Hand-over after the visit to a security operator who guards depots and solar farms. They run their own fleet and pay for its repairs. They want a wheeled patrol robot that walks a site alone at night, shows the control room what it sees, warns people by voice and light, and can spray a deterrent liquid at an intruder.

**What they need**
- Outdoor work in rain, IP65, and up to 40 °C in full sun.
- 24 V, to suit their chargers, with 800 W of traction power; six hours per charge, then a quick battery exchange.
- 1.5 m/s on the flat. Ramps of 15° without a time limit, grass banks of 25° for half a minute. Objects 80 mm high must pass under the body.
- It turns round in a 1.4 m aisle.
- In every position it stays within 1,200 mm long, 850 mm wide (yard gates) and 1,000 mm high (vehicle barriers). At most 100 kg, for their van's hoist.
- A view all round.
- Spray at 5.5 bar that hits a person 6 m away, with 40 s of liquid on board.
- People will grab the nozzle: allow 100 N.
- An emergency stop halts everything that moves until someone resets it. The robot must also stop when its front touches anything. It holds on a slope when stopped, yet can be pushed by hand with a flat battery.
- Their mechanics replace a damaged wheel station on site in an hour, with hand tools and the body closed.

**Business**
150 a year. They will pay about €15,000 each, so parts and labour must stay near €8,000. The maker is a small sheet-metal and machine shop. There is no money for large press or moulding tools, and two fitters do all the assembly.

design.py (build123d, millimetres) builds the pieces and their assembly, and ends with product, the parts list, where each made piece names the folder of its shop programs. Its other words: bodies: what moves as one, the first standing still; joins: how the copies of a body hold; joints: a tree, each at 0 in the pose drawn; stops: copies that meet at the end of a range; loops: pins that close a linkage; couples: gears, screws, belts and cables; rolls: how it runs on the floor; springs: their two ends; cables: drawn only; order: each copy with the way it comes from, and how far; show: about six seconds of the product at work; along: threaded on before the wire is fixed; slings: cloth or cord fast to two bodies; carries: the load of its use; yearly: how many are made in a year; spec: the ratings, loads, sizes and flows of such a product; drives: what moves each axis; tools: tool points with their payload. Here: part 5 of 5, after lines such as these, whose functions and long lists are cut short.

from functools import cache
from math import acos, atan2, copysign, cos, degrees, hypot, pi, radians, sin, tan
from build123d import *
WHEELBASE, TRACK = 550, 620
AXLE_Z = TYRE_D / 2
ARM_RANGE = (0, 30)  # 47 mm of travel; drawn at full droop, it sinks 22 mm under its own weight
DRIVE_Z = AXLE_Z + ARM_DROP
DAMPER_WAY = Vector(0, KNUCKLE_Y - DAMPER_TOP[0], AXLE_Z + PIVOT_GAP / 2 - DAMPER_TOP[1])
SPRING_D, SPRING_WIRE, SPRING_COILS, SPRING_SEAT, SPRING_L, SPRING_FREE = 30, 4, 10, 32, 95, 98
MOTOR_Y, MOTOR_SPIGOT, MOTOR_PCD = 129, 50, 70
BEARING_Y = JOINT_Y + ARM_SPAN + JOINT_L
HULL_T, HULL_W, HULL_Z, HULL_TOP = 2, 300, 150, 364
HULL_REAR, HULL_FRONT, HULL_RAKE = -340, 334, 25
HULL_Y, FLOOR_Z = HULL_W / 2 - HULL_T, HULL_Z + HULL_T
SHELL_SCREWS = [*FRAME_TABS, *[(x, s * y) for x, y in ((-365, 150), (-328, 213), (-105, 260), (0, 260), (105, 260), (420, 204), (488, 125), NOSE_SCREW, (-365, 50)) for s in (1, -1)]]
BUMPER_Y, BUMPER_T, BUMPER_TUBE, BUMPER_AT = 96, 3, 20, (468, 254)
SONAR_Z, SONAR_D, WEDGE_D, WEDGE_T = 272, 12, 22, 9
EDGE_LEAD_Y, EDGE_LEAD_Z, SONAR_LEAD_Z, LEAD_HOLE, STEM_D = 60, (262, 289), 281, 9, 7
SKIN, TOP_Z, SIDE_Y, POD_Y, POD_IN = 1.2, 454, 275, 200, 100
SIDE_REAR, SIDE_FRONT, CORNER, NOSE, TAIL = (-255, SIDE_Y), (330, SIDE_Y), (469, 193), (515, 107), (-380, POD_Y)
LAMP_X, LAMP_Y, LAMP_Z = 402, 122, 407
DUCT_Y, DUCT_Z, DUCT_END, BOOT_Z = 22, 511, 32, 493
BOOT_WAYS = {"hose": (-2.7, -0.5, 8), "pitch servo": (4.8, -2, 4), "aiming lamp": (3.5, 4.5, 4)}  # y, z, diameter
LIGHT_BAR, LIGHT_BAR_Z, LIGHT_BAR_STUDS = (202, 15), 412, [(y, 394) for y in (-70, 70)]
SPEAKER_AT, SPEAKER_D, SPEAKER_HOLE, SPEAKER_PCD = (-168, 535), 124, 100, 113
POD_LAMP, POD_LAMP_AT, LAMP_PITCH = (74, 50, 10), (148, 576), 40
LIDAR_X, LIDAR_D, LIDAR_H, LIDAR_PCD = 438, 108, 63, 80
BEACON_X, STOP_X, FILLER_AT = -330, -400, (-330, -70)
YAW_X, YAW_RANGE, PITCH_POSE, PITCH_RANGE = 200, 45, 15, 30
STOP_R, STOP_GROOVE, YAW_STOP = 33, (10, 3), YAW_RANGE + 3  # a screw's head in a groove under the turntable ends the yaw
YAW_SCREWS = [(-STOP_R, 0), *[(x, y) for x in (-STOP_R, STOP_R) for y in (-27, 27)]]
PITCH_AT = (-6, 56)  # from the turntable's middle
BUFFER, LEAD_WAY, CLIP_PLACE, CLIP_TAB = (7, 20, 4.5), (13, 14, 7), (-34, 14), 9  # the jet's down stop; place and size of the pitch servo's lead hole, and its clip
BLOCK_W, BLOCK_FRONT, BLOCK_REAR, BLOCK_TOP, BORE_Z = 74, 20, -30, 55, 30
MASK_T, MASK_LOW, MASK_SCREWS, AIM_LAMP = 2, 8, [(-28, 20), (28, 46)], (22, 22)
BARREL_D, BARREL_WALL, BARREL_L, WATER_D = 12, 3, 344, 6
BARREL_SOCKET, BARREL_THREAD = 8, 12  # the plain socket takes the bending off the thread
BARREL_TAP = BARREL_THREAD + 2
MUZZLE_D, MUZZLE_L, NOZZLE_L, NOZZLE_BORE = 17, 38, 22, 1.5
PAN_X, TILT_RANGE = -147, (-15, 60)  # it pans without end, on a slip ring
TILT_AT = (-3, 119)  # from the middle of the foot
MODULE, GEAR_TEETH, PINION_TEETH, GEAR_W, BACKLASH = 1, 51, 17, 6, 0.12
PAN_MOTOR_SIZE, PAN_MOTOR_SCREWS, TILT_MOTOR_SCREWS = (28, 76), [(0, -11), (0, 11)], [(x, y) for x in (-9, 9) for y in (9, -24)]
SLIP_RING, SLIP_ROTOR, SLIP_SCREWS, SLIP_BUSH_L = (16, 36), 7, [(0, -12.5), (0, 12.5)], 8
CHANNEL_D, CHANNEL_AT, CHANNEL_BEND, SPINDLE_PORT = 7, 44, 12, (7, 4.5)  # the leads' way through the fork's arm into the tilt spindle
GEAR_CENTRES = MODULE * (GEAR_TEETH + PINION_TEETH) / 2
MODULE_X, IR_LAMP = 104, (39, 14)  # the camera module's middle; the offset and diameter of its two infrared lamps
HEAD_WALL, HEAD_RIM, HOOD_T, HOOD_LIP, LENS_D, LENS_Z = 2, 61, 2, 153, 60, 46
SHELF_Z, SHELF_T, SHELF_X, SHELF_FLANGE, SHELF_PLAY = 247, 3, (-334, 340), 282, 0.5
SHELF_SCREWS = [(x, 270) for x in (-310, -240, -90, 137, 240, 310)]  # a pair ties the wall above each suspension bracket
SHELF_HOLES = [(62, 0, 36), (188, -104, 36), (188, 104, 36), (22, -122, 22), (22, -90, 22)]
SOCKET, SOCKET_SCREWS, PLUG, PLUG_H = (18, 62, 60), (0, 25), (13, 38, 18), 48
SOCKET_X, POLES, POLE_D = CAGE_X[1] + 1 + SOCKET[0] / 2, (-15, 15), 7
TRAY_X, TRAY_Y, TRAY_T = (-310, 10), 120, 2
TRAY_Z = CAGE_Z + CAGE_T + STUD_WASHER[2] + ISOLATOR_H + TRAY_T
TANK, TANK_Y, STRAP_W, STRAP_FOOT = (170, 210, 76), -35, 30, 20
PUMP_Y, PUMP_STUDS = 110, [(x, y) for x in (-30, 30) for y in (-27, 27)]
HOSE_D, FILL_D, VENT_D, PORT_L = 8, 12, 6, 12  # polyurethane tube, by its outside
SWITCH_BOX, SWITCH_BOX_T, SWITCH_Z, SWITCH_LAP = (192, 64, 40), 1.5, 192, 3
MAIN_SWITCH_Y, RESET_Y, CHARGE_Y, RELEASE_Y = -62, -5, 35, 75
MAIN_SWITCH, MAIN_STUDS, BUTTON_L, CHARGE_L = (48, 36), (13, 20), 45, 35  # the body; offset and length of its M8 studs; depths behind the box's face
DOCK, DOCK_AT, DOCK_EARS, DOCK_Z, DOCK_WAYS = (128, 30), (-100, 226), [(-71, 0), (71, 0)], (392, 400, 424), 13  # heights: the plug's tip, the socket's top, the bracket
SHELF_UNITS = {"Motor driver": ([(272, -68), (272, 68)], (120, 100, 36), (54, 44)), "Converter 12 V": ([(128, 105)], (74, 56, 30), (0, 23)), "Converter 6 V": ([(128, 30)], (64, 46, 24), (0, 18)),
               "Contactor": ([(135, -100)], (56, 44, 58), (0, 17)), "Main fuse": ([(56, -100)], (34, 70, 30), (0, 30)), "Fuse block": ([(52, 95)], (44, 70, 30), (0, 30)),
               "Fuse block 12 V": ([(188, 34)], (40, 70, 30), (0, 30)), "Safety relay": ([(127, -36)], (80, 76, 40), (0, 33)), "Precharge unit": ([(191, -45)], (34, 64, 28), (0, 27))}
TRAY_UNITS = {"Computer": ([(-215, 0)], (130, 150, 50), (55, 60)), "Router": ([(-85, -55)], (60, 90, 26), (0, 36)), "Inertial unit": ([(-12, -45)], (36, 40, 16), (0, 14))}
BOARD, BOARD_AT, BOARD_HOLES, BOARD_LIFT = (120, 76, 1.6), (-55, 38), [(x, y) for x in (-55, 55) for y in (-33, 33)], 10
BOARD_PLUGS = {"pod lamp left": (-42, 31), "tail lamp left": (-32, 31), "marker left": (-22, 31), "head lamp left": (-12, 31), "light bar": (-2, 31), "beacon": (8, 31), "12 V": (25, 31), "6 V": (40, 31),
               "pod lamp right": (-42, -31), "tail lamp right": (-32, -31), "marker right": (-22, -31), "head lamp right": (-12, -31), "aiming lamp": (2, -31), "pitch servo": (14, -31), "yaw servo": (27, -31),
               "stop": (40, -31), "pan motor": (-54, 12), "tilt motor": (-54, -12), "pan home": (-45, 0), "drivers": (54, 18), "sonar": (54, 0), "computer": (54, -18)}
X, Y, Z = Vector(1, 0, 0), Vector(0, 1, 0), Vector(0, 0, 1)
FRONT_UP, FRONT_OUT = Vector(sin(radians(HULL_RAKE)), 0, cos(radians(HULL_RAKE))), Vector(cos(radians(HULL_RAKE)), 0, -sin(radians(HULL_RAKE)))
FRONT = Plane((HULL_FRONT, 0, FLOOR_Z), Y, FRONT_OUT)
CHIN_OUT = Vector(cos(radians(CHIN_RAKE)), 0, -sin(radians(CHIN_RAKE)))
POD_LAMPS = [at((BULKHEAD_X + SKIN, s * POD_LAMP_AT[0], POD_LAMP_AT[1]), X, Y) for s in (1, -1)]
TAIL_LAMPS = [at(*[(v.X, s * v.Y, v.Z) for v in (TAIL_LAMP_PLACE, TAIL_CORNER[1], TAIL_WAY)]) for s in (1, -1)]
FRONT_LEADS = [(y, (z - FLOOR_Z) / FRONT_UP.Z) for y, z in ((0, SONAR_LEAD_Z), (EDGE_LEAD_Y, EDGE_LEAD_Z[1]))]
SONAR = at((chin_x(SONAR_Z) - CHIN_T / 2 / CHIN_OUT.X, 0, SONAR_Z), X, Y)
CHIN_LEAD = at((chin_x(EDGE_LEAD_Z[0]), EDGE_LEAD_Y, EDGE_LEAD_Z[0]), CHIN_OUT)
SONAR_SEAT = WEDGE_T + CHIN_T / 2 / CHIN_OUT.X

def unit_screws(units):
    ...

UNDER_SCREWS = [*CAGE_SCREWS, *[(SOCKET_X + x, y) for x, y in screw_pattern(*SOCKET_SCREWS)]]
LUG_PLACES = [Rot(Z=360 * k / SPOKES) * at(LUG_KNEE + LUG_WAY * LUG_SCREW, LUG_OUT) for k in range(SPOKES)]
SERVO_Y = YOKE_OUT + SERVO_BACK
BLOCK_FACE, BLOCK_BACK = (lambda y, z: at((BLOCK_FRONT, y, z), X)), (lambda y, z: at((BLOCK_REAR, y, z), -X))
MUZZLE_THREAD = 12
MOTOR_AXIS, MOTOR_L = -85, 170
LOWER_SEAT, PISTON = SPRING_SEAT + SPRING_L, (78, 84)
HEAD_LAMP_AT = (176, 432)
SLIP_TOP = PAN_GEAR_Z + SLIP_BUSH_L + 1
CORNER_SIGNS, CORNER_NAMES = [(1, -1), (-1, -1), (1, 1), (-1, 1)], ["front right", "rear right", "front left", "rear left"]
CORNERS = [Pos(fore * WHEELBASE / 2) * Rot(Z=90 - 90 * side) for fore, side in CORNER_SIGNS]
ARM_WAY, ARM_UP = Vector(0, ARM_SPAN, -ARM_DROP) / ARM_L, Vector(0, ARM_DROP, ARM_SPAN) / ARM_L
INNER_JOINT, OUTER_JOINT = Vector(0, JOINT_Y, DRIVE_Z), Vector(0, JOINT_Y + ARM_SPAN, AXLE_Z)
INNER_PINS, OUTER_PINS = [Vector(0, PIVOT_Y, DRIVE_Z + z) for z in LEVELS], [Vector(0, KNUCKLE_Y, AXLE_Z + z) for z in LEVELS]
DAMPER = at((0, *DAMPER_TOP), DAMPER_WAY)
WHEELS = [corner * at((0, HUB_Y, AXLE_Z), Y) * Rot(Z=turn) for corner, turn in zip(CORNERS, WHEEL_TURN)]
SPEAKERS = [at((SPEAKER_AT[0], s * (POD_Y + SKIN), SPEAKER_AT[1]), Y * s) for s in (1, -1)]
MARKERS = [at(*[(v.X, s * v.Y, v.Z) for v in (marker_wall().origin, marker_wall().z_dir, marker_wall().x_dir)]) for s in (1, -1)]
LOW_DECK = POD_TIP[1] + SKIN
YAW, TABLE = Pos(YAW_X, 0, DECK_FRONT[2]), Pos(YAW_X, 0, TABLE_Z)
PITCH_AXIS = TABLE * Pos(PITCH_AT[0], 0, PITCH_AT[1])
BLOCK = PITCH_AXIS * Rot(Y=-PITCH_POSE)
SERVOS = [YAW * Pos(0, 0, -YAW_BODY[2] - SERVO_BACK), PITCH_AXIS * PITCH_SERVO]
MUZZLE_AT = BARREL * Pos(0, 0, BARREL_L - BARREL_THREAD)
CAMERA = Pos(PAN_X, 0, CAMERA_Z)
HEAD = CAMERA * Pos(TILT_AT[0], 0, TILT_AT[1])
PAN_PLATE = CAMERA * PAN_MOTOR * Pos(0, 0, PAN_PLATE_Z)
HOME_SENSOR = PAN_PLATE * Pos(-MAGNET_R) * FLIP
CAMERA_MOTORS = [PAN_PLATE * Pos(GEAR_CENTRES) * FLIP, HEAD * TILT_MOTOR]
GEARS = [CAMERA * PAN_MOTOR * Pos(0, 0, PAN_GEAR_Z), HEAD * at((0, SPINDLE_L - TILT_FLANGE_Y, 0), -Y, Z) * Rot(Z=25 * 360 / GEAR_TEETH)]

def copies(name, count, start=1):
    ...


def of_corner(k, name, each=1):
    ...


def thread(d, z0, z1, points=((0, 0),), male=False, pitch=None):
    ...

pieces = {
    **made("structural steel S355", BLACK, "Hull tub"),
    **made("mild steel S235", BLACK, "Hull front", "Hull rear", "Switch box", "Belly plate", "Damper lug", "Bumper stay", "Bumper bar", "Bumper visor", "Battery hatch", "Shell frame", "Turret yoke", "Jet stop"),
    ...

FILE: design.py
for name, d, z0, z1, male in (("Jet tube", BARREL_D, 0, BARREL_THREAD, True), ("Jet tube", BARREL_D, BARREL_L, BARREL_L - BARREL_THREAD, True), ("Muzzle", BARREL_D, 0, BARREL_TAP, False),
                              ("Muzzle", BARREL_D, MUZZLE_L, MUZZLE_L - BARREL_TAP, False), ("Nozzle", BARREL_D, -MUZZLE_THREAD, -2, True)):
    pieces[name].setdefault("threads", []).extend(thread(d, z0, z1, male=male, pitch=1))
pieces["Jet block"]["threads"] = [{"male": False, "d": BARREL_D, "pitch": 1, "from": [BLOCK_FRONT - BARREL_SOCKET, 0, BORE_Z], "to": [BLOCK_FRONT - BARREL_SOCKET - BARREL_TAP, 0, BORE_Z]}]

bodies, joints, loops, stops, springs, slings, drives, joins, order = {"hull": ["Hull tub-1"]}, [], [], [], [], [], [], [], []


def xyz(v):
    return [round(c, 12) + 0.0 for c in Vector(v)]


def point(place, *p):
    return xyz((place * Pos(*p)).position)


def way_of(place, *v):
    return xyz(Vector(point(place, *v)) - place.position)


def join(how, first, *others):
    joins.extend([first, other, how] for other in others)


def put(what, way=None, travel=30):
    step = {"put": [what] if isinstance(what, str) else what}
    return step if way is None else {**step, "from": xyz(Vector(way).normalized()), "travel": travel}


def by_path(what, *moves):
    return {**put(what), "path": [xyz(m) for m in moves]}


def group(name, *steps):
    return {"group": name, "steps": list(steps)}


def hinge(name, on, moves, place, axis, **more):
    joints.append({"name": name, "type": "hinge", "on": on, "moves": moves, "at": xyz(place), "axis": xyz(axis), **more})


# Screws in metal without a locknut get medium thread locker, and the jet's threads pipe sealant; neither is listed as a join
# Motor mounts, lamps, speakers, lidar, panel parts and the screws through the skin are bedded in sealant, which isn't drawn
# Grommets, drain valves and the hose boot spring into their holes behind a lip

# Hull weldment (TIG), with its clinch parts and what stands in its switch box
join("weld", "Hull tub-1", "Hull front-1", "Hull rear-1", "Belly plate-1", *copies("Damper lug", 8))
join("weld", "Belly plate-1", "Hull front-1", "Hull rear-1", *copies("Damper lug", 8))
join("weld", "Hull rear-1", "Switch box-1")
join("press", "Hull tub-1", *copies("Floor stud", 6), *copies("Drain valve", 2))
join("press", "Belly plate-1", *copies("Dock stud", 4))
join("press", "Hull rear-1", *copies("Hatch nut", 4))
order += [put("Hull tub-1"), put(copies("Floor stud", 6), -Z), put("Hull front-1", FRONT_OUT), put("Hull rear-1", -X), put(copies("Hatch nut", 4), X), put("Switch box-1", -X), put("Belly plate-1", Z), put(copies("Dock stud", 4), -Z),
          *[put(f"Damper lug-{k + 1}", Y * CORNER_SIGNS[k // 2][1], 150) for k in range(8)], put(["Release button-1", "Charge socket-1", "Reset button-1"], -X, 80), put(copies("Panel nut", 3, 4), X, 60),
          put("Main switch-1", X, 90), put("Panel nut-7", -X, 40),
          put(copies("Drain valve", 2), Z, 260), put(copies("Dock socket", 2), Z), put(copies("Dock nut", 4), Z, 50)]
join("weld", "Chin-1", *copies("Chin rail", 2), *copies("Bumper stay", 2))
for stay in copies("Bumper stay", 2):
    join("weld", stay, "Bumper bar-1", "Bumper visor-1")
join("glue", "Bumper bar-1", "Safety edge-1")
join("press", "Chin-1", "Chin grommet-1")
join("press", "Hull front-1", *copies("Lead grommet", 2))
order += [group("chin", put("Chin-1"), put(copies("Chin rail", 2), -FRONT_OUT, 80), put(copies("Bumper stay", 2), CHIN_OUT, 80), put("Bumper visor-1", X, 80), put("Bumper bar-1", X, 80),
                put("Sensor wedge-1", -CHIN_OUT.cross(Y), 60), put("Sensor wedge-2", -X, 90), put("Sonar-1", X, 70), put("Sensor nut-1", -X, 80), by_path("Chin grommet-1", CHIN_OUT * 5, CHIN_OUT.cross(Y) * -60)),
          put(copies("Lead grommet", 2), -FRONT_OUT), put("@chin", X, 150), put(copies("Chin screw", 4), -FRONT_OUT),
          put(["Tank-1", "Pump-1"], Z, 260), put("Tank strap-1", Z, 260), put(copies("Floor nut", 6), Z, 260)]

# Four corners: drive, half-shaft, wishbones, damper, upright and wheel
for k, (corner, name, (_, side)) in enumerate(zip(CORNERS, CORNER_NAMES, CORNER_SIGNS)):
    one, several = (lambda piece: f"{piece}-{k + 1}"), (lambda piece, each: of_corner(k, piece, each))
    spot, out, along, up = (lambda p: point(corner, *p)), Y * side, X * side, Vector(way_of(corner, *ARM_UP))
    crosses, arms, bushes, nuts = several("Joint cross", 2), several("Wishbone", 2), several("Bush", 8), several("Pin nut", 5)
    inner, outer = several("Wheel bearing inner", 2), several("Wheel bearing outer", 2)
    boots, bands = several("Joint boot", 2), several("Boot clamp", 4)
    bodies |= {f"{name} output": [one("Gearmotor shaft"), one("Shaft key"), one("Inner yoke"), boots[0], bands[0]], f"{name} inner cross": crosses[:1], f"{name} half shaft": [one("Half shaft"), bands[1], bands[3]], f"{name} outer cross": crosses[1:],
               f"{name} lower arm": [arms[0], *bushes[:4]], f"{name} upper arm": [arms[1], *bushes[4:]], f"{name} damper": [one("Damper body")], f"{name} damper rod": [one("Damper rod"), one("Damper foot")],
               f"{name} upright": [one("Upright"), *outer, one("Circlip"), *several("Outer pin", 2), *nuts[2:4]],
               f"{name} wheel": [*map(one, ("Hub", "Outer yoke", "Cross pin", "Bearing spacer", "Rim", "Tyre", "Tyre core", "Bead ring", "Hub cap")), boots[1], bands[2], *inner, *several("Ring screw", 3), *several("Wheel bolt", 3)]}
    hinge(f"{name} suspension", "hull", f"{name} lower arm", spot(INNER_PINS[0]), along, range=list(ARM_RANGE), holds_by="load")
    hinge(f"{name} knuckle", f"{name} lower arm", f"{name} upright", spot(OUTER_PINS[0]), along)
    hinge(f"{name} upper arm", "hull", f"{name} upper arm", spot(INNER_PINS[1]), along)
    hinge(f"{name} damper eye", "hull", f"{name} damper", spot(DAMPER.position), along)
    joints.append({"name": f"{name} damper stroke", "type": "slide", "on": f"{name} damper", "moves": f"{name} damper rod", "at": spot(OUTER_PINS[1]), "axis": way_of(corner, *DAMPER_WAY.normalized())})
    hinge(f"{name} wheel", f"{name} upright", f"{name} wheel", spot((0, BEARING_Y, AXLE_Z)), Y)
    hinge(f"{name} drive", "hull", f"{name} output", spot(INNER_JOINT), Y)
    hinge(f"{name} inner cross", f"{name} output", f"{name} inner cross", spot(INNER_JOINT), along)
    hinge(f"{name} half shaft", f"{name} inner cross", f"{name} half shaft", spot(INNER_JOINT), up)
    hinge(f"{name} outer cross", f"{name} half shaft", f"{name} outer cross", spot(OUTER_JOINT), up)
    loops += [{"between": [f"{name} {a}", f"{name} {b}"], "at": spot(p), "axis": xyz(along)} for a, b, p in (("upper arm", "upright", OUTER_PINS[1]), ("damper rod", "upright", OUTER_PINS[1]), ("outer cross", "wheel", OUTER_JOINT))]
    stops += [{"joint": f"{name} suspension", "at": end, "between": [one("Damper body"), one(other)]} for end, other in zip(ARM_RANGE, ("Damper rod", "Damper foot"))]
    springs.append({"copy": one("Spring"), "from": [f"{name} damper", point(corner * DAMPER, 0, 0, SPRING_SEAT)], "to": [f"{name} damper rod", point(corner * DAMPER, 0, 0, LOWER_SEAT)]})
    slings += [[boot, f"{name} {end}", f"{name} half shaft"] for boot, end in zip(boots, ("output", "wheel"))]
    drives.append({"joint": f"{name} drive", "by": [one("Gearmotor"), one("Gearmotor shaft")], "rated": 17, "peak": 34, "speed": 630, "brake": True})
    join("press", one("Motor mount"), one("Shaft seal"))
    join("press", one("Upright"), *outer)
    join("press", one("Hub"), *inner, one("Cross pin"))
    join("press", one("Outer yoke"), one("Cross pin"))
    join("clamp", boots[0], one("Inner yoke"), one("Half shaft"), *bands[:2])
    join("clamp", boots[1], one("Outer yoke"), one("Half shaft"), *bands[2:])
    join("press", one("Rim"), one("Hub cap"))
    join("press", one("Rim"), one("Tyre"), one("Tyre core"))
    for arm, own in zip(arms, (bushes[:4], bushes[4:])):
        join("press", arm, *own)
    order += [group(f"{name} drive", put(one("Motor mount")), put(one("Shaft seal"), -out, 40), put(one("Mount seal"), out),
                    group(f"{name} motor", put([one("Gearmotor"), one("Gearmotor shaft")]), put(one("Shaft key"), along, 60)), put(f"@{name} motor", -out, 40), put(several("Motor screw", 4), out, 40)),
              by_path(f"@{name} drive", out * -13, Z * 260), put(several("Mount screw", 2), out, 160), put(one("Pivot bracket"), out, 160), put(several("Bracket screw", 4), out, 160),
              group(f"{name} half shaft", put([one("Inner yoke"), *crosses, one("Half shaft"), one("Outer yoke")]), {**put(boots[0]), "along": one("Half shaft")}, {**put(bands[:2]), "in_place": "wound"}),
              put(f"@{name} half shaft", out, 160)]
    for arm, own, clear in zip(arms, (bushes[:4], bushes[4:]), (130, 25)):
        order += [group(arm, put(arm), *[by_path(bush, along * (-s * 11), up * 30) for bush, s in zip(own, (1, -1, 1, -1))]), by_path("@" + arm, Vector(way_of(corner, *ARM_WAY)) * clear, out * 160)]
    order += [put(several("Inner pin", 2), -along, 100), put(nuts[:2], along),
              group(f"{name} coil-over", put([one("Damper body"), one("Damper rod")]), *[put(one(piece), way_of(corner, *DAMPER_WAY), 120) for piece in ("Spring", "Damper foot")]),
              put(f"@{name} coil-over", out, 160),
              put(one("Damper pin"), -along, 45), put(nuts[4], along),
              group(f"{name} upright", put(one("Upright")), put([inner[0], outer[0]], out, 40), put(one("Bearing spacer"), out), put([inner[1], outer[1]], out), put(one("Circlip"), out), put(one("Hub"), out, 70)),
              put(f"@{name} upright", out, 120), put(several("Outer pin", 2), -along, 90), put(nuts[2:4], along),
              put(one("Cross pin"), along, 60), {**put(boots[1]), "along": one("Half shaft")}, {**put(bands[2:]), "in_place": "wound"}]  # the outer boot, slipped on at the bench, is held back for the pin, then drawn over it and clamped

# Power shelf and electronics
ROW, FEET = len(SHELF_SCREWS), len(unit_screws(SHELF_UNITS))
join("press", "Shelf-1", *copies("Shelf nut", 2 * ROW), *copies("Unit nut", FEET), *copies("Large grommet", 3), *copies("Small grommet", 2))
join("press", "Battery cage-1", *copies("Cage nut", 4), *copies("Cage stud", 4), "Key stud-1")
join("press", "Electronics plate-1", *copies("Standoff", 4))
join("glue", "Battery hatch-1", *copies("Battery pad", 2), "Hatch gasket-1", *copies("Gasket stop", 4))
join("glue", "Battery cage-1", *copies("Battery liner", 2))
order += [group("shelf", put("Shelf-1"), put(copies("Shelf nut", ROW), -Y), put(copies("Shelf nut", ROW, ROW + 1), Y), put(copies("Unit nut", FEET), -Z),
                put([*copies("Large grommet", 3), *copies("Small grommet", 2), "Battery socket-1", *copies("Socket contact", 2)], Z),
                put([f"{name}-{k + 1}" for name, (places, _, _) in SHELF_UNITS.items() for k in range(len(places))], Z, 80), put(copies("Foot screw", FEET), Z, 70),
                group("cage", put("Battery cage-1"), put(copies("Cage nut", 4), Z), put(copies("Cage stud", 4), -Z, 120), put("Key stud-1", Z),
                      put(copies("Battery liner", 2), -Z, 120), put(copies("Stud washer", 4), Z), put(copies("Isolator", 4), Z)), put("@cage", Z, 80),
                put(copies("Unit screw", len(UNDER_SCREWS)), -Z)),
          put("@shelf", Z, 150), put(copies("Shelf screw", ROW), Y), put(copies("Shelf screw", ROW, ROW + 1), -Y),
          group("electronics", put("Electronics plate-1"), put(copies("Standoff", 4), -Z), put([f"{name}-1" for name in TRAY_UNITS], Z), put(copies("Plate unit screw", len(unit_screws(TRAY_UNITS))), -Z),
                put("Controller board-1", Z), put(copies("Board screw", 4), Z)), put("@electronics", Z), put(copies("Plate washer", 4), Z, 80), put(copies("Plate screw", 4), Z, 80)]

# Jet turret
upper, lower = [[f"Yaw bearing {half}-{k}" for half in ("inner", "outer")] for k in (1, 2)]
JET_WAY = Vector(way_of(BLOCK, 1, 0, 0))
bodies["turret"] = ["Turntable-1", upper[0], lower[0], "Yaw spacer-1", "Yaw circlip-1", "Spindle plug-1", "Servo horn-1", *copies("Spindle screw", 4), "Turret yoke-1", *copies("Yoke screw", 4),
                    "Servo-2", *copies("Pitch servo screw", 4), "Servo mount-2", *copies("Servo mount screw", 4, 5), *copies("Pitch pin", 2), "Servo cover-1", "Turret cheek-1", *copies("Cheek screw", 4),
                    *copies("Corner screw", 4), "Jet buffer-1", "Jet stop-1", "Yoke grommet-1", "Lead clip-1", "Clip screw-1"]
bodies["jet"] = ["Jet block-1", "Servo horn-2", *copies("Horn screw", 4), *copies("Pitch bush", 2), *copies("Friction spring", 2), "Block mask-1", *copies("Mask screw", 2), "Aiming lamp-1", "Hose fitting-1", "Jet tube-1", "Muzzle-1", "Nozzle-1"]
hinge("jet yaw", "hull", "turret", TABLE.position, Z, range=[-YAW_STOP, YAW_STOP])  # the controller keeps within YAW_RANGE
hinge("jet pitch", "turret", "jet", PITCH_AXIS.position, -Y, range=[-PITCH_POSE, PITCH_RANGE - PITCH_POSE])
stops += [{"joint": "jet yaw", "at": end, "between": ["Turntable-1", "Yaw stop screw-1"]} for end in (-YAW_STOP, YAW_STOP)]
drives += [{"joint": joint, "by": [f"Servo-{k}", f"Servo horn-{k}"], "rated": 2, "peak": 2.9, "speed": 60} for k, joint in ((1, "jet yaw"), (2, "jet pitch"))]
join("press", "Yaw housing-1", upper[1], lower[1], "Yaw seal-1")
join("press", "Turntable-1", upper[0], lower[0], "Spindle plug-1")
join("press", "Jet block-1", *copies("Pitch bush", 2))
join("weld", "Turret yoke-1", "Jet stop-1")
join("glue", "Turret yoke-1", "Jet buffer-1")
join("press", "Turret yoke-1", "Yoke grommet-1")


def servo_steps(k, axis, way, travel):
    servo = group(f"{axis} servo", put(f"Servo mount-{k}"), put([f"Servo-{k}", f"Servo horn-{k}"], way, 40), put(copies(f"{axis.title()} servo screw", 4), way, 40))
    return [servo, put(f"@{axis} servo", way, travel), put(copies("Servo mount screw", 4, 4 * k - 3), way, travel)]


turret_steps = [group("yaw housing", put("Yaw housing-1"), put(["Yaw seal-1", "Deck seal-1"], Z), put(upper, -Z, 50)), put("@yaw housing", -Z, 150), put([*copies("Yaw housing screw", len(YAW_SCREWS)), "Yaw stop screw-1"], Z),
                put("Turntable-1", Z, 70), put("Yaw spacer-1", -Z, 150), put(lower, -Z, 150), put("Yaw circlip-1", -Z, 150), *servo_steps(1, "yaw", -Z, 150), put(copies("Spindle screw", 4), Z, 50), put("Spindle plug-1", Z),
                put("Lead clip-1", Z), put("Clip screw-1", Z), group("yoke", put("Turret yoke-1"), put("Jet stop-1", -X)), put("@yoke", Z), put(copies("Yoke screw", 4), Z, 100), put("Jet buffer-1", Z), put("Yoke grommet-1", -Y),
                group("jet", put("Jet block-1"), put("Pitch bush-1", Y), put("Pitch bush-2", -Y), put("Friction spring-1", Y), put("Friction spring-2", -Y), put("Block mask-1", JET_WAY),
                      put([*copies("Mask screw", 2), "Aiming lamp-1", "Jet tube-1"], JET_WAY), put("Muzzle-1", JET_WAY), put("Nozzle-1", JET_WAY), put("Hose fitting-1", -JET_WAY)),
                put("@jet", Z, 120), put("Pitch pin-1", Y), put("Pitch pin-2", -Y), *servo_steps(2, "pitch", Y, 40), put(copies("Horn screw", 4), -Y, 120),
                put("Turret cheek-1", -Y), put([*copies("Cheek screw", 2, 3), *copies("Corner screw", 2, 3)], -Y), put(copies("Corner screw", 2), Y), by_path("Servo cover-1", Y * 45, Z * 120), put(copies("Cheek screw", 2), Y, 55)]

# Camera
small = [[f"Small bearing {half}-{k}" for half in ("inner", "outer")] for k in range(1, 5)]
bodies["camera fork"] = ["Camera fork-1", *copies("Camera spindle", 3), *copies("Flange screw", 9), *copies("Fork cap", 2), *copies("Camera gear", 2), *copies("Gear set screw", 2), *[b[0] for b in small],
                         "Home magnet-1", "Rotor bush-1", "Slip ring rotor-1"]
bodies["camera head"] = ["Camera head-1", small[2][1], small[3][1], *copies("Tilt seal", 2), "Tilt motor plate-1", *copies("Head screw", 6), "Tilt motor-1", *copies("Tilt motor screw", 4), "Camera module-1",
                         "Camera face-1", "Lens ring-1", "Window-1", "Lens collar-1", "Hood gasket-1", "Camera hood-1", *copies("Hood screw", 4)]
hinge("camera pan", "hull", "camera fork", CAMERA.position, Z)
hinge("camera tilt", "camera fork", "camera head", HEAD.position, -Y, range=list(TILT_RANGE))
couples, motor_steps = [], []
for k, (axis, on, way, sign, screws, speed) in enumerate((("pan", "hull", Z, -1, PAN_MOTOR_SCREWS, 60), ("tilt", "camera head", -Y, 1, TILT_MOTOR_SCREWS, 30)), 1):
    motor, place = f"{axis.title()} motor", CAMERA_MOTORS[k - 1]
    bodies[f"{axis} pinion"] = [f"{motor} shaft-1", f"Camera pinion-{k}", f"Pinion set screw-{k}"]
    hinge(f"{axis} pinion", on, f"{axis} pinion", place.position, way)
    couples.append({"follows": f"{axis} pinion", "drive": f"camera {axis}", "ratio": sign * GEAR_TEETH / PINION_TEETH, "between": [f"Camera pinion-{k}", f"Camera gear-{k}"]})
    drives.append({"joint": f"camera {axis}", "by": [f"{motor}-1", f"{motor} shaft-1"], "rated": 1, "peak": 2, "speed": speed})
    back = Vector(way_of(place, 0, 0, 1))
    motor_steps.append([put(f"{motor} plate-1"), put([f"{motor}-1", f"{motor} shaft-1"], back, 40), put(copies(f"{motor} screw", len(screws)), -back),
                        put(f"Camera pinion-{k}", -back), put(f"Pinion set screw-{k}", way_of(place, 1, 0, 0), 50)])
join("press", "Camera base-1", "Pan seal-1", "Base plug-1")
join("press", "Camera head-1", *copies("Tilt seal", 2))
join("press", "Rotor bush-1", "Camera spindle-1", "Slip ring rotor-1")
join("glue", "Camera gear-1", "Home magnet-1")
join("glue", "Hood gasket-1", "Camera head-1", "Camera face-1")
join("glue", "Camera base-1", small[0][1], small[1][1])
join("glue", "Camera head-1", small[2][1], small[3][1])
for spindle, bearing in zip((1, 1, 2, 3), small):
    join("press", f"Camera spindle-{spindle}", bearing[0])
join("glue", "Camera fork-1", *copies("Fork cap", 2))  # on adhesive tape; they prise off
join("glue", "Camera face-1", "Camera head-1", "Lens ring-1")
join("glue", "Window-1", "Lens ring-1", "Lens collar-1")
# The pan spindle is pressed into the upper bearing on a sleeve that reaches the inner ring through the empty lower seat.
# The lower bearing is then pressed on by its inner ring, with the fork's cradle on the anvil, and the spindle aligns it while its bond cures.
# Each tilt spindle is pressed against a forked anvil that reaches the inner ring through the head's open top; the gear slides on to the right one before the left goes in.
camera_group = group(
    "camera", put("Camera base-1"), put(small[0], Z), put("Pan seal-1", Z),
    group("fork", put("Camera fork-1"), put("Camera spindle-1", -Z), put(copies("Flange screw", 3), -Z, 60), put("Rotor bush-1", -Z)), put("@fork", Z, 50), put(small[1], -Z, 60),
    group("pan gear", put("Camera gear-1"), put("Home magnet-1", -Z)), put("@pan gear", -Z, 50), put("Gear set screw-1", way_of(GEARS[0], -1, 0, 0), 90), put("Base plug-1", way_of(GEARS[0], -1, 0, 0)),
    group("pan motor", *motor_steps[0], put(["Slip ring-1", "Slip ring rotor-1"], -Z), put("Home sensor-1", -Z), put(copies("Sensor screw", 3), Z)), put("@pan motor", -Z, 70), put(copies("Pan plate screw", 4), -Z, 90),
    group("head", put("Camera head-1"), put(small[2], Y), put(small[3], -Y), put("Tilt seal-1", Y), put("Tilt seal-2", -Y), put("Camera module-1", X, 80), put(copies("Head screw", 2, 5), Z, 100),
          put("Camera face-1", X), put("Lens ring-1", X), group("window", put("Window-1"), put("Lens collar-1", -X)), put("@window", X)),
    put("@head", Z, 80), put("Camera spindle-3", -Y, 60), by_path("Camera gear-2", Y * 20, Z * 120), put("Camera spindle-2", Y, 60), put("Gear set screw-2", way_of(GEARS[1], -1, 0, 0), 100),
    group("tilt motor", *motor_steps[1]), put("@tilt motor", Z, 90), put(copies("Head screw", 4), Z, 100), put(copies("Flange screw", 3, 4), Y), put(copies("Flange screw", 3, 7), -Y),
    put("Fork cap-1", Y), put("Fork cap-2", -Y), put("Hood gasket-1", Z), put("Camera hood-1", Z, 110), put(copies("Hood screw", 4), -Z, 220))

# Shell weldment (TIG, ground flush), fitted out on the bench
join("weld", "Shell frame-1", "Tail panel-1", "Nose-1")
join("weld", "Tail panel-1", "Transom-1", "Tail hood-1")
join("weld", "Deck-1", "Bonnet-1", "Bulkhead-1", "Hose duct-1", *copies("Deck rib", 2))
join("weld", "Rear deck-1", "Bulkhead-1", "Transom-1")
join("weld", "Nose-1", "Bonnet-1")
join("press", "Shell frame-1", *copies("Frame nut", len(SHELL_SCREWS)))
join("press", "Rear deck-1", *copies("Camera nut", 4))
join("glue", "Rear deck-1", "Camera gasket-1")
join("glue", "Beacon base-1", "Beacon lamp-1", "Beacon dome-1")
join("press", "Nose-1", *copies("Light bar stud", 2))
join("press", "Hose duct-1", "Hose boot-1")
join("glue", "Belly plate-1", "Shell gasket-1")
welding, fitting, shell_screws = [], [], copies("Shell screw", len(SHELL_SCREWS))
for k, (hand, s) in enumerate((("left", 1), ("right", -1)), 1):
    panel, shoulder, cheek, pocket, rail, pod, scoop = [f"{name} {hand}-1" for name in ("Side panel", "Shoulder", "Cheek", "Lamp pocket", "Rail", "Pod side", "Marker scoop")]
    join("weld", panel, "Shell frame-1", "Tail panel-1", shoulder, cheek, f"Dock bracket-{k}")
    join("press", f"Dock bracket-{k}", *copies("Plug nut", 2, 2 * k - 1))
    join("weld", shoulder, pod, "Nose-1", "Bonnet-1", "Tail panel-1")
    join("weld", cheek, "Nose-1", pocket, f"Lamp wall-{k}")
    join("weld", pocket, f"Lamp wall-{k}")
    join("weld", rail, pod, "Deck-1")
    join("weld", pod, "Bulkhead-1", "Transom-1", f"Pod roof-{k}")
    join("weld", f"Pod wall-{k}", "Rear deck-1", "Bulkhead-1", f"Pod roof-{k}")
    join("weld", f"Tail hood end-{k}", "Tail hood-1", "Tail panel-1")
    join("press", pod, *copies("Speaker nut", 4, 4 * k - 3))
    join("glue", panel, scoop)
    join("glue", f"Side marker-{k}", f"Marker lens-{k}")
    join("glue", f"Pod lamp-{k}", "White lens-1" if s > 0 else "Red lens-1")
    out, tail_out, marker_out = Y * s, Vector(way_of(TAIL_LAMPS[k - 1], 0, 0, 1)), Vector(way_of(MARKERS[k - 1], 0, 0, 1))
    welding += [[put(panel, out + X, 60), put(cheek, out + X, 60), put(pocket, Z, 80), put(f"Lamp wall-{k}", Z, 80), put(f"Tail hood end-{k}", out),
                 group(f"{hand} dock", put(f"Dock bracket-{k}"), put(copies("Plug nut", 2, 2 * k - 1), Z)), put(f"@{hand} dock", -out, 60)],
                [put(shoulder, Z, 200), put(rail, Z, 200), group(pod, put(pod), put(copies("Speaker nut", 4, 4 * k - 3), -out)), put("@" + pod, Z + out * 0.5, 200), put(f"Pod wall-{k}", Z, 100), put(f"Pod roof-{k}", Z)]]
    fitting += [group(scoop, put(scoop), put([f"Side marker-{k}", f"Marker lens-{k}"], out, 40), put(copies("Marker screw", 2, 2 * k - 1), -marker_out)), by_path("@" + scoop, out * -60, X * -60, Z * -130),
                by_path(f"Head lamp-{k}", Vector(-45, -20 * s, -5), Z * -130), put(copies("Head lamp screw", 2, 2 * k - 1), X, 130),
                put([f"Pod lamp-{k}", "White lens-1" if s > 0 else "Red lens-1"], X), put(copies("Lamp screw", 2, 2 * k - 1), -X, 15),
                put(f"Tail lamp-{k}", tail_out), by_path(copies("Lamp screw", 2, 2 * k + 3), tail_out * -45, Z * -60),
                put(f"Speaker-{k}", out, 130), put(f"Speaker grille-{k}", out, 90), put(copies("Speaker screw", 4, 4 * k - 3), out, 90),
                put(f"Dock plug-{k}", -Z, 90), put(copies("Plug screw", 2, 2 * k - 1), -Z, 90)]
order += [put("Shell gasket-1", Z, 80), put(copies("Shell spacer", len(SHELL_SCREWS)), Z),
          group("shell", put("Shell frame-1"), put(copies("Frame nut", len(SHELL_SCREWS)), Z), put("Tail panel-1", -X), put("Tail hood-1", -X), *welding[0], *welding[2],
                group("nose", put("Nose-1"), put(copies("Light bar stud", 2), X)), put("@nose", X + Z, 60), put("Bonnet-1", Z), put("Deck-1", Z), put(copies("Deck rib", 2), -Z, 130), put("Transom-1", -X, 60), put("Bulkhead-1", Z, 150), put("Hose duct-1", Z, 150),
                group("rear deck", put("Rear deck-1"), put(copies("Camera nut", 4), -Z)), put("@rear deck", Z, 100), *welding[1], *welding[3],
                *fitting, by_path("Light bar-1", X * -50, Z * -120), put(copies("Light bar nut", 2), -X), put("Lidar-1", Z), put(copies("Lidar screw", 3), -Z, 130),
                put(["Beacon base-1", "Beacon lamp-1", "Beacon dome-1"], Z, 100), put("Antenna-1", Z), put(["Stop button-1", "Filler-1"], Z, 120), put(["Panel nut-1", "Panel nut-3"], -Z, 200), by_path("Panel nut-2", Z * -28, X * 80, Z * -160), put("Hose boot-1", X), put("Camera gasket-1", Z, 60),
                *turret_steps, camera_group, put("@camera", Z, 100), *[by_path(copies("Camera screw", 2, k), Z * 22, Y * (25 * s), Z * 200) for k, s in ((1, 1), (3, -1))]),
          put("@shell", Z, 150), put(shell_screws[:-4], -Z), put(shell_screws[-4:-2], -Z, 150), by_path(shell_screws[-2:], Z * -40, X * -100), put("Safety edge-1", X),
          put("Battery-1", -X, 450), group("hatch", put("Battery hatch-1"), put(copies("Gasket stop", 4), X), put("Hatch gasket-1", X), put(copies("Battery pad", 2), X)), by_path("@hatch", X * -1.5, Z * -5, X * -150), put(copies("Hatch screw", 4), -X)]
for k, (name, (_, side)) in enumerate(zip(CORNER_NAMES, CORNER_SIGNS)):
    out = Y * side
    order += [group(f"{name} wheel", put(f"Rim-{k + 1}"), put(f"Hub cap-{k + 1}", -out, 90), put([f"Tyre-{k + 1}", f"Tyre core-{k + 1}"], out, 130), put(f"Bead ring-{k + 1}", out, 40),
                    *[put(screw, way_of(WHEELS[k] * place, 0, 0, 1)) for screw, place in zip(of_corner(k, "Ring screw", 3), LUG_PLACES)]),
              put(f"@{name} wheel", out, 120), put(of_corner(k, "Wheel bolt", 3), out, 60)]

# Rails. 24 V, 80 A: battery, its socket, main fuse, main switch, then the contactor and the fuse block (ways to 15 A, minus bar).
#   The contactor feeds two dual drivers (2 x 25 A each; a motor peaks at 21 A, and bears that for a minute). One hybrid cable takes phases, brake and encoder to each gearmotor;
#   the left driver also switches the pump (3.3 A). The charge socket goes to the battery's protection board (13 A).
# Stop. The safety relay, fed from the fuse block, watches both contacts of the stop button and the safety edge with its end resistor; a cut lead trips it too.
#   One contact feeds the precharge unit and through it the contactor's coil (wheels and pump; the spring brakes fall in), and two the torque-off inputs A and B of both drivers,
#   which stop wheels and pump and drop the brakes by themselves. The other two feed the 6 V converter (jet) and the board's motor rail (camera), so a stop cuts all eight drives.
#   They stay off until the reset button is pressed, which the relay takes only if the contactor's mirror contact shows it open. The board reads its motor rail, and tells the computer.
#   After a reset the precharge unit fills the drivers' capacitors through 10 ohm (2.4 A), and closes the contactor at 90 % of the battery's voltage.
#   Nose and nozzle stand ahead of the edge: the lidar's field outputs, set 1 m ahead of the nozzle and over the whole width, go straight to the drivers' quick-stop inputs.
# Brake release, 24 V, 2 A: while it is held, the release button feeds the four brakes through the drivers' release inputs, with the motors dead, so the robot can be pushed.
#   It is fed ahead of the contactor, from the fuse block (5 A), and for a flat battery from the charge socket (5 A in the lead), each through a diode.
# 12 V, 15 A: converter, then the 12 V fuse block to the controller board (7.5 A), computer (5 A), router, camera and lidar (2 A each).
#   The board switches the lamps by MOSFETs, each channel behind a resettable fuse, drives the pan and tilt motors by H-bridges (1.1 A each), and reads their encoders, the pan home sensor and the sonar.
# 6 V, 8 A: converter, through the board, to the yaw and pitch servos (3 A each at most).
# CAN links computer, board and drivers. The computer drives the speakers and reads the inertial unit by USB; antenna, camera and lidar go to the router.
# Every lead of the shell ends in one of its two dock plugs, and the three hoses have loops that let it lift by 250.
# The 6 and 7 mm power leads are single cores, but for the charge lead; every other cable holds its feed and its return. Small plugs and lugs aren't drawn
cables = []
PLUS, MINUS, SIGNAL, DATA, HOSE = "red rubber", "black rubber", "grey rubber", "blue rubber", "black rubber"


def cable(d, finish, *corners, bend=None):
    """A cable along corners, bent at 3.5 diameters or to that radius; a body's name among them carries the corners after it."""
    stations, body = [], "hull"
    for corner in corners:
        if isinstance(corner, str):
            body = corner
        else:
            stations.append((body, Vector(corner)))
    ways = [(b[1] - a[1]).normalized() for a, b in zip(stations, stations[1:])]
    through = [(*stations[0], ways[0])]
    for (body, p), u, v in zip(stations[1:], ways, ways[1:]):
        half = radians(u.get_angle(v)) / 2
        back = (bend or 3.5 * d) * tan(half)
        through += [(body, p - u * back, u), (body, p + (v - u).normalized() * (back * tan(half / 2)), (u + v).normalized()), (body, p + v * back, v)] if back > 1 else [(body, p, v)]
    through.append((*stations[-1], ways[-1]))
    cables.append({"d": d, "finish": finish, "through": [[body, xyz(p), xyz(way)] for body, p, way in through]})


def terminal(name, y, k=0):
    """A place on a unit's terminal strip, so far from its middle."""
    table, z = (SHELF_UNITS, SHELF_Z) if name in SHELF_UNITS else (TRAY_UNITS, TRAY_Z)
    places, (length, _, high), _ = table[name]
    return places[k][0] - length / 2 + 4, places[k][1] + y, z + 0.7 * high


def plug(name, high=0):
    return BOARD_AT[0] + BOARD_PLUGS[name][0], BOARD_AT[1] + BOARD_PLUGS[name][1], TRAY_Z - TRAY_T + BOARD_LIFT + BOARD[2] + high


def rise(p, z):
    return [p, (*p[:2], z)]


def drop(p, z):
    return rise(p, z)[::-1]


def link(d, finish, a, b, z):
    cable(d, finish, *rise(a, z), *drop(b, z))


def docked(side, way, finish, inner, outer, d=4):
    """A lead in two lengths: from the hull's unit to a way of the dock socket, and on from the same way of the shell's plug."""
    x, face = DOCK_AT[0] + (way - (DOCK_WAYS - 1) / 2) * 10, DOCK_AT[1] - DOCK[1] / 2
    low, high = HULL_TOP + 14, DOCK_Z[2] - 13
    cable(d, finish, *inner, (x, side * (face - 62), low + 22), (x, side * (face - 30), low), (x, side * face, low))
    cable(d, finish, (x, side * face, high), (x, side * (face - 28), high), *outer)


def lead_way(k):
    return [point(FRONT.location, *FRONT_LEADS[k], z) for z in (-25, 8)]


# Power
PLUG_X, PLUG_Z, UNDER_Z, SHELF_WAY = SOCKET_X + SOCKET[0] / 2, SHELF_Z + PLUG_H, SHELF_Z - 11, SHELF_HOLES[0][0]
BOX_X = HULL_REAR - SWITCH_BOX[2]
REAR_X, BUTTON_X, CHARGE_X = BOX_X + MAIN_SWITCH[1] + MAIN_STUDS[1] - 5, BOX_X - SWITCH_BOX_T + BUTTON_L, BOX_X - SWITCH_BOX_T + CHARGE_L

OVER_MOTORS, BEHIND_MOTORS = SHELF_Z - 8, -WHEELBASE / 2 - 43
for finish, y, end in ((PLUS, POLES[0], terminal("Main fuse", 20)), (MINUS, POLES[1], terminal("Fuse block", -22))):
    cable(7, finish, (PLUG_X, y, PLUG_Z), (end[0], y, PLUG_Z), *drop(end, PLUG_Z))
cable(7, PLUS, *rise(terminal("Main fuse", -20), 306), *drop((SHELF_WAY + 4, -7.5, UNDER_Z), 306), (REAR_X, -7.5, UNDER_Z), *drop((REAR_X, MAIN_SWITCH_Y - MAIN_STUDS[0], SWITCH_Z + 4), UNDER_Z))
cable(7, PLUS, *rise(terminal("Contactor", 14), 330), *drop((SHELF_WAY + 4, 0, UNDER_Z), 330), (-150, 0, UNDER_Z), (-260, 0, 172), (REAR_X, 0, 172), (REAR_X, MAIN_SWITCH_Y + MAIN_STUDS[0] + 4, SWITCH_Z - 2))
cable(6, MINUS, (PLUG_X, 7.5, PLUG_Z), *drop((SHELF_WAY + 4, 7.5, UNDER_Z), PLUG_Z), (-190, 7.5, UNDER_Z),
      (-260, CHARGE_Y, OVER_MOTORS), *drop((BEHIND_MOTORS, CHARGE_Y, SWITCH_Z), OVER_MOTORS), (CHARGE_X, CHARGE_Y, SWITCH_Z))
link(7, PLUS, terminal("Contactor", 4), terminal("Fuse block", 17), 359)  # from the contactor's live stud
for k, (y, z) in enumerate(((-14, 341), (-6, 349))):
    link(6, PLUS, terminal("Contactor", y), terminal("Motor driver", 16 * k - 8, k), z)
    link(6, MINUS, terminal("Fuse block", -13 + 7 * k), terminal("Motor driver", 0, k), 332 - 2 * k)
link(5, MINUS, terminal("Fuse block", 8), terminal("Converter 12 V", -2), 292)
link(6, PLUS, terminal("Converter 12 V", 16), terminal("Fuse block 12 V", 24), 318)
link(6, MINUS, terminal("Converter 12 V", 8), terminal("Fuse block 12 V", 17), 310)
link(5, MINUS, terminal("Fuse block 12 V", 9), plug("12 V", 10), 410)
link(5, MINUS, terminal("Converter 6 V", -12), plug("6 V", 10), 406)
cable(4, MINUS, *rise(terminal("Fuse block 12 V", -12), 428), (120, 25, 428), (60, 30, 447), *drop(terminal("Computer", 52), 447))
link(4, MINUS, terminal("Fuse block 12 V", -20), terminal("Router", -30), 424)

# Stop circuit
STOP_Z = LOW_DECK - 23
RELAY_WAYS = ["board", "mirror contact", "right driver", "precharge", "edge", "left driver", "reset", "stop button", "6 V", "supply"]


def relay(way):
    return terminal("Safety relay", 6 * (RELAY_WAYS.index(way) - (len(RELAY_WAYS) - 1) / 2))


def contactor_top(x, y):
    (middle,), size, _ = SHELF_UNITS["Contactor"]
    return middle[0] + x, middle[1] + y, SHELF_Z + size[2]


link(5, MINUS, terminal("Fuse block", 1), relay("supply"), 302)
link(5, MINUS, relay("6 V"), terminal("Converter 6 V", 12), 314)
link(4, PLUS, relay("precharge"), terminal("Precharge unit", 8), 302)
link(4, PLUS, terminal("Precharge unit", -20), contactor_top(15, -12), 322)  # coil
link(5, PLUS, terminal("Precharge unit", -2), contactor_top(-12, -1), 328)  # to both its studs
link(4, SIGNAL, relay("mirror contact"), contactor_top(15, 12), 320)
link(4, PLUS, relay("right driver"), terminal("Motor driver", 9, 0), 295)
cable(4, PLUS, *rise(relay("left driver"), 296), (184, -10, 296), (186, 59, 290), *drop(terminal("Motor driver", -9, 1), 290))
link(4, PLUS, relay("board"), plug("stop"), 398)
docked(1, 3, PLUS, [*rise(relay("stop button"), 418), (10, 130, 418)], [(-300, 40, 454), (-355, 20, STOP_Z), (-372, 0, STOP_Z), (STOP_X + 11, 0, STOP_Z)])
cable(4, PLUS, *rise(relay("reset"), 291), *drop((SHELF_WAY, -13, UNDER_Z), 291), (-88, -13, UNDER_Z), (-110, -7, 222), (-220, -7, SWITCH_Z), (BUTTON_X, RESET_Y, SWITCH_Z))
cable(4, PLUS, *rise(relay("edge"), 335), (300, EDGE_LEAD_Y, 345), *lead_way(1), point(CHIN_LEAD, 0, 0, -12), point(CHIN_LEAD, 0, 0, (EDGE_LEAD_Z[0] - BUMPER_AT[1]) / -CHIN_OUT.Z),
      (BUMPER_AT[0] + BUMPER_TUBE / 2, EDGE_LEAD_Y, BUMPER_AT[1]))
docked(-1, 12, SIGNAL, [*rise(terminal("Motor driver", -29, 0), 372), (40, -150, 378)], [(0, -180, 394), (340, -150, 392), *drop((LIDAR_X - 5, 0, TOP_Z + SKIN), 392)])


def to_release(y):
    """Over the left rear gearmotor, and down behind it to the brake release button."""
    return [(-120, 20 + y, OVER_MOTORS), (-250, RELEASE_Y + y, OVER_MOTORS), *drop((BEHIND_MOTORS, RELEASE_Y + y, SWITCH_Z + 3), OVER_MOTORS), (BUTTON_X, RELEASE_Y + y, SWITCH_Z + 3)]


# Brake release
FEED = terminal("Fuse block", 25)
cable(4, PLUS, *rise(FEED, 284), (SHELF_WAY + 2, FEED[1], 284), *drop((SHELF_WAY, 13, UNDER_Z), 284), *to_release(-3))
cable(4, PLUS, *[(x, y, SWITCH_Z - 6) for x, y in ((CHARGE_X, CHARGE_Y + 5), (BEHIND_MOTORS, CHARGE_Y + 5), (BEHIND_MOTORS, RELEASE_Y), (BUTTON_X, RELEASE_Y))])
cable(4, PLUS, *rise(terminal("Motor driver", -15, 0), 292), *drop((SHELF_HOLES[1][0] - 7, SHELF_HOLES[1][1] + 6, UNDER_Z), 292), (90, 24, UNDER_Z), *to_release(3))

# Wheel motors, pump and hoses. The hoses are pushed into their ports, and drawn only up to them
MOTOR_SIDE, MOTOR_WAY = MOTOR_Y + MOTOR_AXIS + 30, SHELF_HOLES[2][0]
for k, s in enumerate((-1, 1)):
    cable(8, MINUS, (135, s * MOTOR_SIDE, 212), (135, s * 106, 212), *rise((MOTOR_WAY + 9, s * 106, 212), 306), *drop(terminal("Motor driver", -24 * s, k), 306))
    cable(8, MINUS, (-220, s * MOTOR_SIDE, DRIVE_Z), (-220, s * 106, DRIVE_Z), (-120, s * 106, UNDER_Z), (90, s * 106, UNDER_Z), (130, s * 114, 221), *rise((MOTOR_WAY + 1, s * 114, 221), 320), *drop(terminal("Motor driver", -33 * s, k), 320))
cable(4, MINUS, (-62, PUMP_Y, FLOOR_Z + 30), (-82, PUMP_Y, FLOOR_Z + 30), (-82, 140, FLOOR_Z + 30), (130, 140, FLOOR_Z + 30), *rise((MOTOR_WAY + 9, 113, FLOOR_Z + 30), 262), (MOTOR_WAY + 24, 103, 262))
TANK_TOP, PUMP_X = FLOOR_Z + TANK[2] + PORT_L, 73 + PORT_L
cable(FILL_D, HOSE, *rise((*SHELF_HOLES[3][:2], TANK_TOP), 392), (150, -114, 400), (150, -216, 412), (0, -165, 438), *drop((*FILLER_AT, LOW_DECK - 22), 464))
cable(VENT_D, HOSE, *rise((*SHELF_HOLES[4][:2], TANK_TOP), 408), (130, -104, 416), (130, -190, 430), (0, -145, 452), (-130, -90, 462), (-260, FILLER_AT[1], LOW_DECK - 16), (FILLER_AT[0] + 11, FILLER_AT[1], LOW_DECK - 16))
cable(HOSE_D, HOSE, (TANK[0] / 2 + PORT_L, TANK_Y + 85, FLOOR_Z + 13), (126, TANK_Y + 85, FLOOR_Z + 13), (126, PUMP_Y + 10, FLOOR_Z + 16), (PUMP_X, PUMP_Y + 10, FLOOR_Z + 16))
BOOT_END = DUCT_END + SKIN + 50


def boot_way(name, *xs):
    y, z, _ = BOOT_WAYS[name]
    return [(x, y, BOOT_Z + z) for x in xs]


cable(HOSE_D, HOSE, (PUMP_X, PUMP_Y - 10, FLOOR_Z + 44), *rise((MOTOR_WAY - 3, PUMP_Y - 14, FLOOR_Z + 44), 396), (MOTOR_WAY - 3, 205, 402), (60, 205, 426), (-95, 96, 438), (-95, BOOT_WAYS["hose"][0], 438),
      *boot_way("hose", -25, BOOT_END + 14), "jet", point(BLOCK, BLOCK_REAR - 28, 0, BORE_Z), point(BLOCK, BLOCK_REAR - 14, 0, BORE_Z))


def from_board(name):
    return rise(plug(name), 404)


# Turret. Outside the boot each lead lies in a bow, which the far end of the yaw range doesn't pull straight
docked(-1, 8, SIGNAL, from_board("yaw servo"), [(-20, -120, 424), (90, -60, 410), *[point(SERVOS[0], x, 0, -20) for x in (-50, -10)]])
CLIP_Y, SERVO_LEAD_Y = CLIP_PLACE[1], SERVO_Y + 20
for name, way, x0, free in (
        ("pitch servo", 6, -40, [(96, 50, 486), "turret", *[point(TABLE, *p) for p in ((-66, 44, 8), (-52, CLIP_Y, 3.2), (LEAD_WAY[0], CLIP_Y, 3.2), (LEAD_WAY[0], 36, LEAD_WAY[1]),
                                                                                    (LEAD_WAY[0], SERVO_Y + 4, LEAD_WAY[1]), (PITCH_AT[0] + 4, SERVO_LEAD_Y, PITCH_AT[1] - 30))]]),
        ("aiming lamp", 7, -52, [(96, 54, 500), "jet", point(BLOCK, -70, 54, 20), *[point(BLOCK, x, *AIM_LAMP) for x in (BLOCK_REAR - 18, BLOCK_FRONT + MASK_T - 9)]])):
    docked(-1, way, SIGNAL, from_board(name), [(x0, -110, 445), *rise((x0, 10, 445), BOOT_Z + BOOT_WAYS[name][1]), *boot_way(name, 0, BOOT_END + 13), *free])

# Camera. The head's leads end on each side of the slip ring; above it they run up the fork's arm and in through the tilt spindle
for side, way, finish, inner, end in ((1, 4, SIGNAL, from_board("pan motor"), point(CAMERA_MOTORS[0], 0, 0, PAN_MOTOR_SIZE[1])), (1, 6, SIGNAL, from_board("pan home"), point(HOME_SENSOR, 0, 0, 7)),
                                      (1, 7, MINUS, [*rise(terminal("Fuse block 12 V", 2), 400), (20, 135, 404)], point(PAN_PLATE, 3, 3, -SLIP_RING[1])),
                                      (-1, 3, SIGNAL, from_board("tilt motor"), point(PAN_PLATE, -4, 1, -SLIP_RING[1])), (-1, 4, DATA, rise(terminal("Router", 30), 410), point(PAN_PLATE, 1, -4, -SLIP_RING[1]))):
    docked(side, way, finish, inner, [(end[0], side * 110, 470), *drop(end, 470)])
for finish, x, inner in ((DATA, -1.55, [(30, 1.5, 18), (48, 6, 30), (70, 6, LENS_Z - 12), (MODULE_X - 11, 6, LENS_Z - 12)]), (SIGNAL, 1.55, [(26, 3, 9), (32, 8, 58), (-40, 10, 62), (-68, 10, 62), (-68, 10, GEAR_CENTRES + 15)])):
    neck = x - TILT_AT[0]
    cable(3, finish, "camera fork", *[point(HEAD, *p) for p in ((neck, 0, SLIP_TOP - TILT_AT[1]), (neck, 0, -CHANNEL_AT), (x, CHANNEL_AT, -CHANNEL_AT), (x, CHANNEL_AT, 0), (x, 18, 0))],
          "camera head", *[point(HEAD, *p) for p in ((x, 0.5, 0), *inner)], bend=CHANNEL_BEND - 1)

# Sensors, links, lamps and speakers
link(4, SIGNAL, plug("drivers"), terminal("Motor driver", 26, 1), 394)
link(5, SIGNAL, terminal("Motor driver", 18, 1), terminal("Motor driver", -22, 0), 362)  # CAN, quick stop and brake release
link(4, SIGNAL, plug("computer"), terminal("Computer", 16), 429)
link(4, DATA, terminal("Router", 18), terminal("Computer", -16), 426)
link(4, SIGNAL, terminal("Inertial unit", 0), terminal("Computer", -28), 431)
cable(4, SIGNAL, *rise(plug("sonar"), 394), (60, -8, 394), (200, 0, 320), *lead_way(0), (412, 0, SONAR_Z), point(SONAR, 0, 0, SONAR_SEAT - 32))
docked(-1, 9, DATA, rise(terminal("Router", -18), 410), [(-20, -172, 398), (340, -140, 400), *drop((LIDAR_X, -3, TOP_Z + SKIN), 400)])
docked(1, 8, MINUS, [*rise(terminal("Fuse block 12 V", -5), 394), (20, 142, 398)], [(-20, 166, 398), (340, 110, 400), *drop((LIDAR_X, 3, TOP_Z + SKIN), 400)])
docked(-1, 2, MINUS, rise(terminal("Router", 6), 410), [(-170, -120, 443), *drop((BEACON_X, -5, LOW_DECK - 14), 443)], 3)
docked(1, 2, SIGNAL, from_board("beacon"), [(-170, 120, 443), *drop((BEACON_X, 5, LOW_DECK - 14), 443)])
docked(1, 9, SIGNAL, from_board("light bar"), [(-20, 174, 404), (330, 150, 400), (450, 40, 385), (470, 40, LIGHT_BAR_Z), (NOSE[0] - 14, 40, LIGHT_BAR_Z)])
for k, (hand, s) in enumerate((("left", 1), ("right", -1))):
    docked(s, 0, SIGNAL, from_board(f"tail lamp {hand}"), [(-200, s * 183, 405), point(TAIL_LAMPS[k], 0, 0, -45), TAIL_LAMPS[k].position])
    docked(s, 1, SIGNAL, [*rise(terminal("Computer", 42 * s), 428), (-200, s * 110, 424)], [(SPEAKER_AT[0], s * 121, 460), point(SPEAKERS[k], 0, 0, -80), point(SPEAKERS[k], 0, 0, -46)])
    docked(s, 5, SIGNAL, from_board(f"pod lamp {hand}"), [*rise((-105, s * POD_LAMP_AT[0], 440), POD_LAMP_AT[1]), POD_LAMPS[k].position])
    docked(s, 10, SIGNAL, from_board(f"head lamp {hand}"), [(290, s * HEAD_LAMP_AT[0], 418), (355, s * HEAD_LAMP_AT[0], HEAD_LAMP_AT[1]), (LAMP_X - 22, s * HEAD_LAMP_AT[0], HEAD_LAMP_AT[1])])
    docked(s, 11, SIGNAL, from_board(f"marker {hand}"), [(-10, s * 190, 417), (220, s * 190, 417), point(MARKERS[k], 0, 0, -45), MARKERS[k].position])


def driven(angle):
    return {f"{name} {joint}": angle for name in CORNER_NAMES for joint in ("drive", "wheel")}


def sprung(*lifts):
    return {f"{name} suspension": lift for name, lift in zip(CORNER_NAMES, lifts)}


product = {
    "name": "Security patrol robot",
    "yearly": 150,
    "pieces": pieces, "bodies": bodies, "joins": joins, "joints": joints, "loops": loops, "stops": stops, "springs": springs, "slings": slings, "couples": couples, "drives": drives, "cables": cables, "order": order,
    "rolls": {"along": [1, 0, 0], "wheels": [[f"{name} wheel", f"Tyre-{k + 1}"] for k, name in enumerate(CORNER_NAMES)], "driven_by": "front right wheel"},  # all four wheels drive, and it steers by skidding
    "tools": [{"on": "Nozzle-1", "at": point(MUZZLE_AT, 0, 0, MUZZLE_L + NOZZLE_L), "payload_kg": 0.05}],  # the liquid in the tube
    "carries": [{"on": ["Tank-1"], "newtons": 24}],  # a full tank
    "show": [{"move": {**driven(260), **sprung(0, 0, 0, 0), "camera pan": 100}, "seconds": 2},
             {"move": {**driven(360), **sprung(22, 0, 0, 12), "camera pan": -40, "camera tilt": 25}, "seconds": 2.4},
             {"move": {**sprung(0, 0, 0, 0), "camera tilt": -8, "jet yaw": -40, "jet pitch": -12}, "seconds": 1.2},
             {"light": True, "seconds": 0.4},
             {"move": {"camera pan": 35, "jet yaw": 40, "jet pitch": 14}, "seconds": 1.4}],
    # The flow runs from the tank through the pump and two hoses; only the jet's own bore is listed
    "spec": {"size": [1016, 740, 750], "grams": 77000, "volts": 24, "watts": 800, "ip": 65, "run_hours": 6,
             "flows": [{"of": "water", "bar": 5.5, "in": point(BLOCK * BLOCK_BACK(0, BORE_Z), 0, 0, 9), "out": point(MUZZLE_AT, 0, 0, MUZZLE_L + NOZZLE_L - 3), "bore": NOZZLE_BORE}]},
}
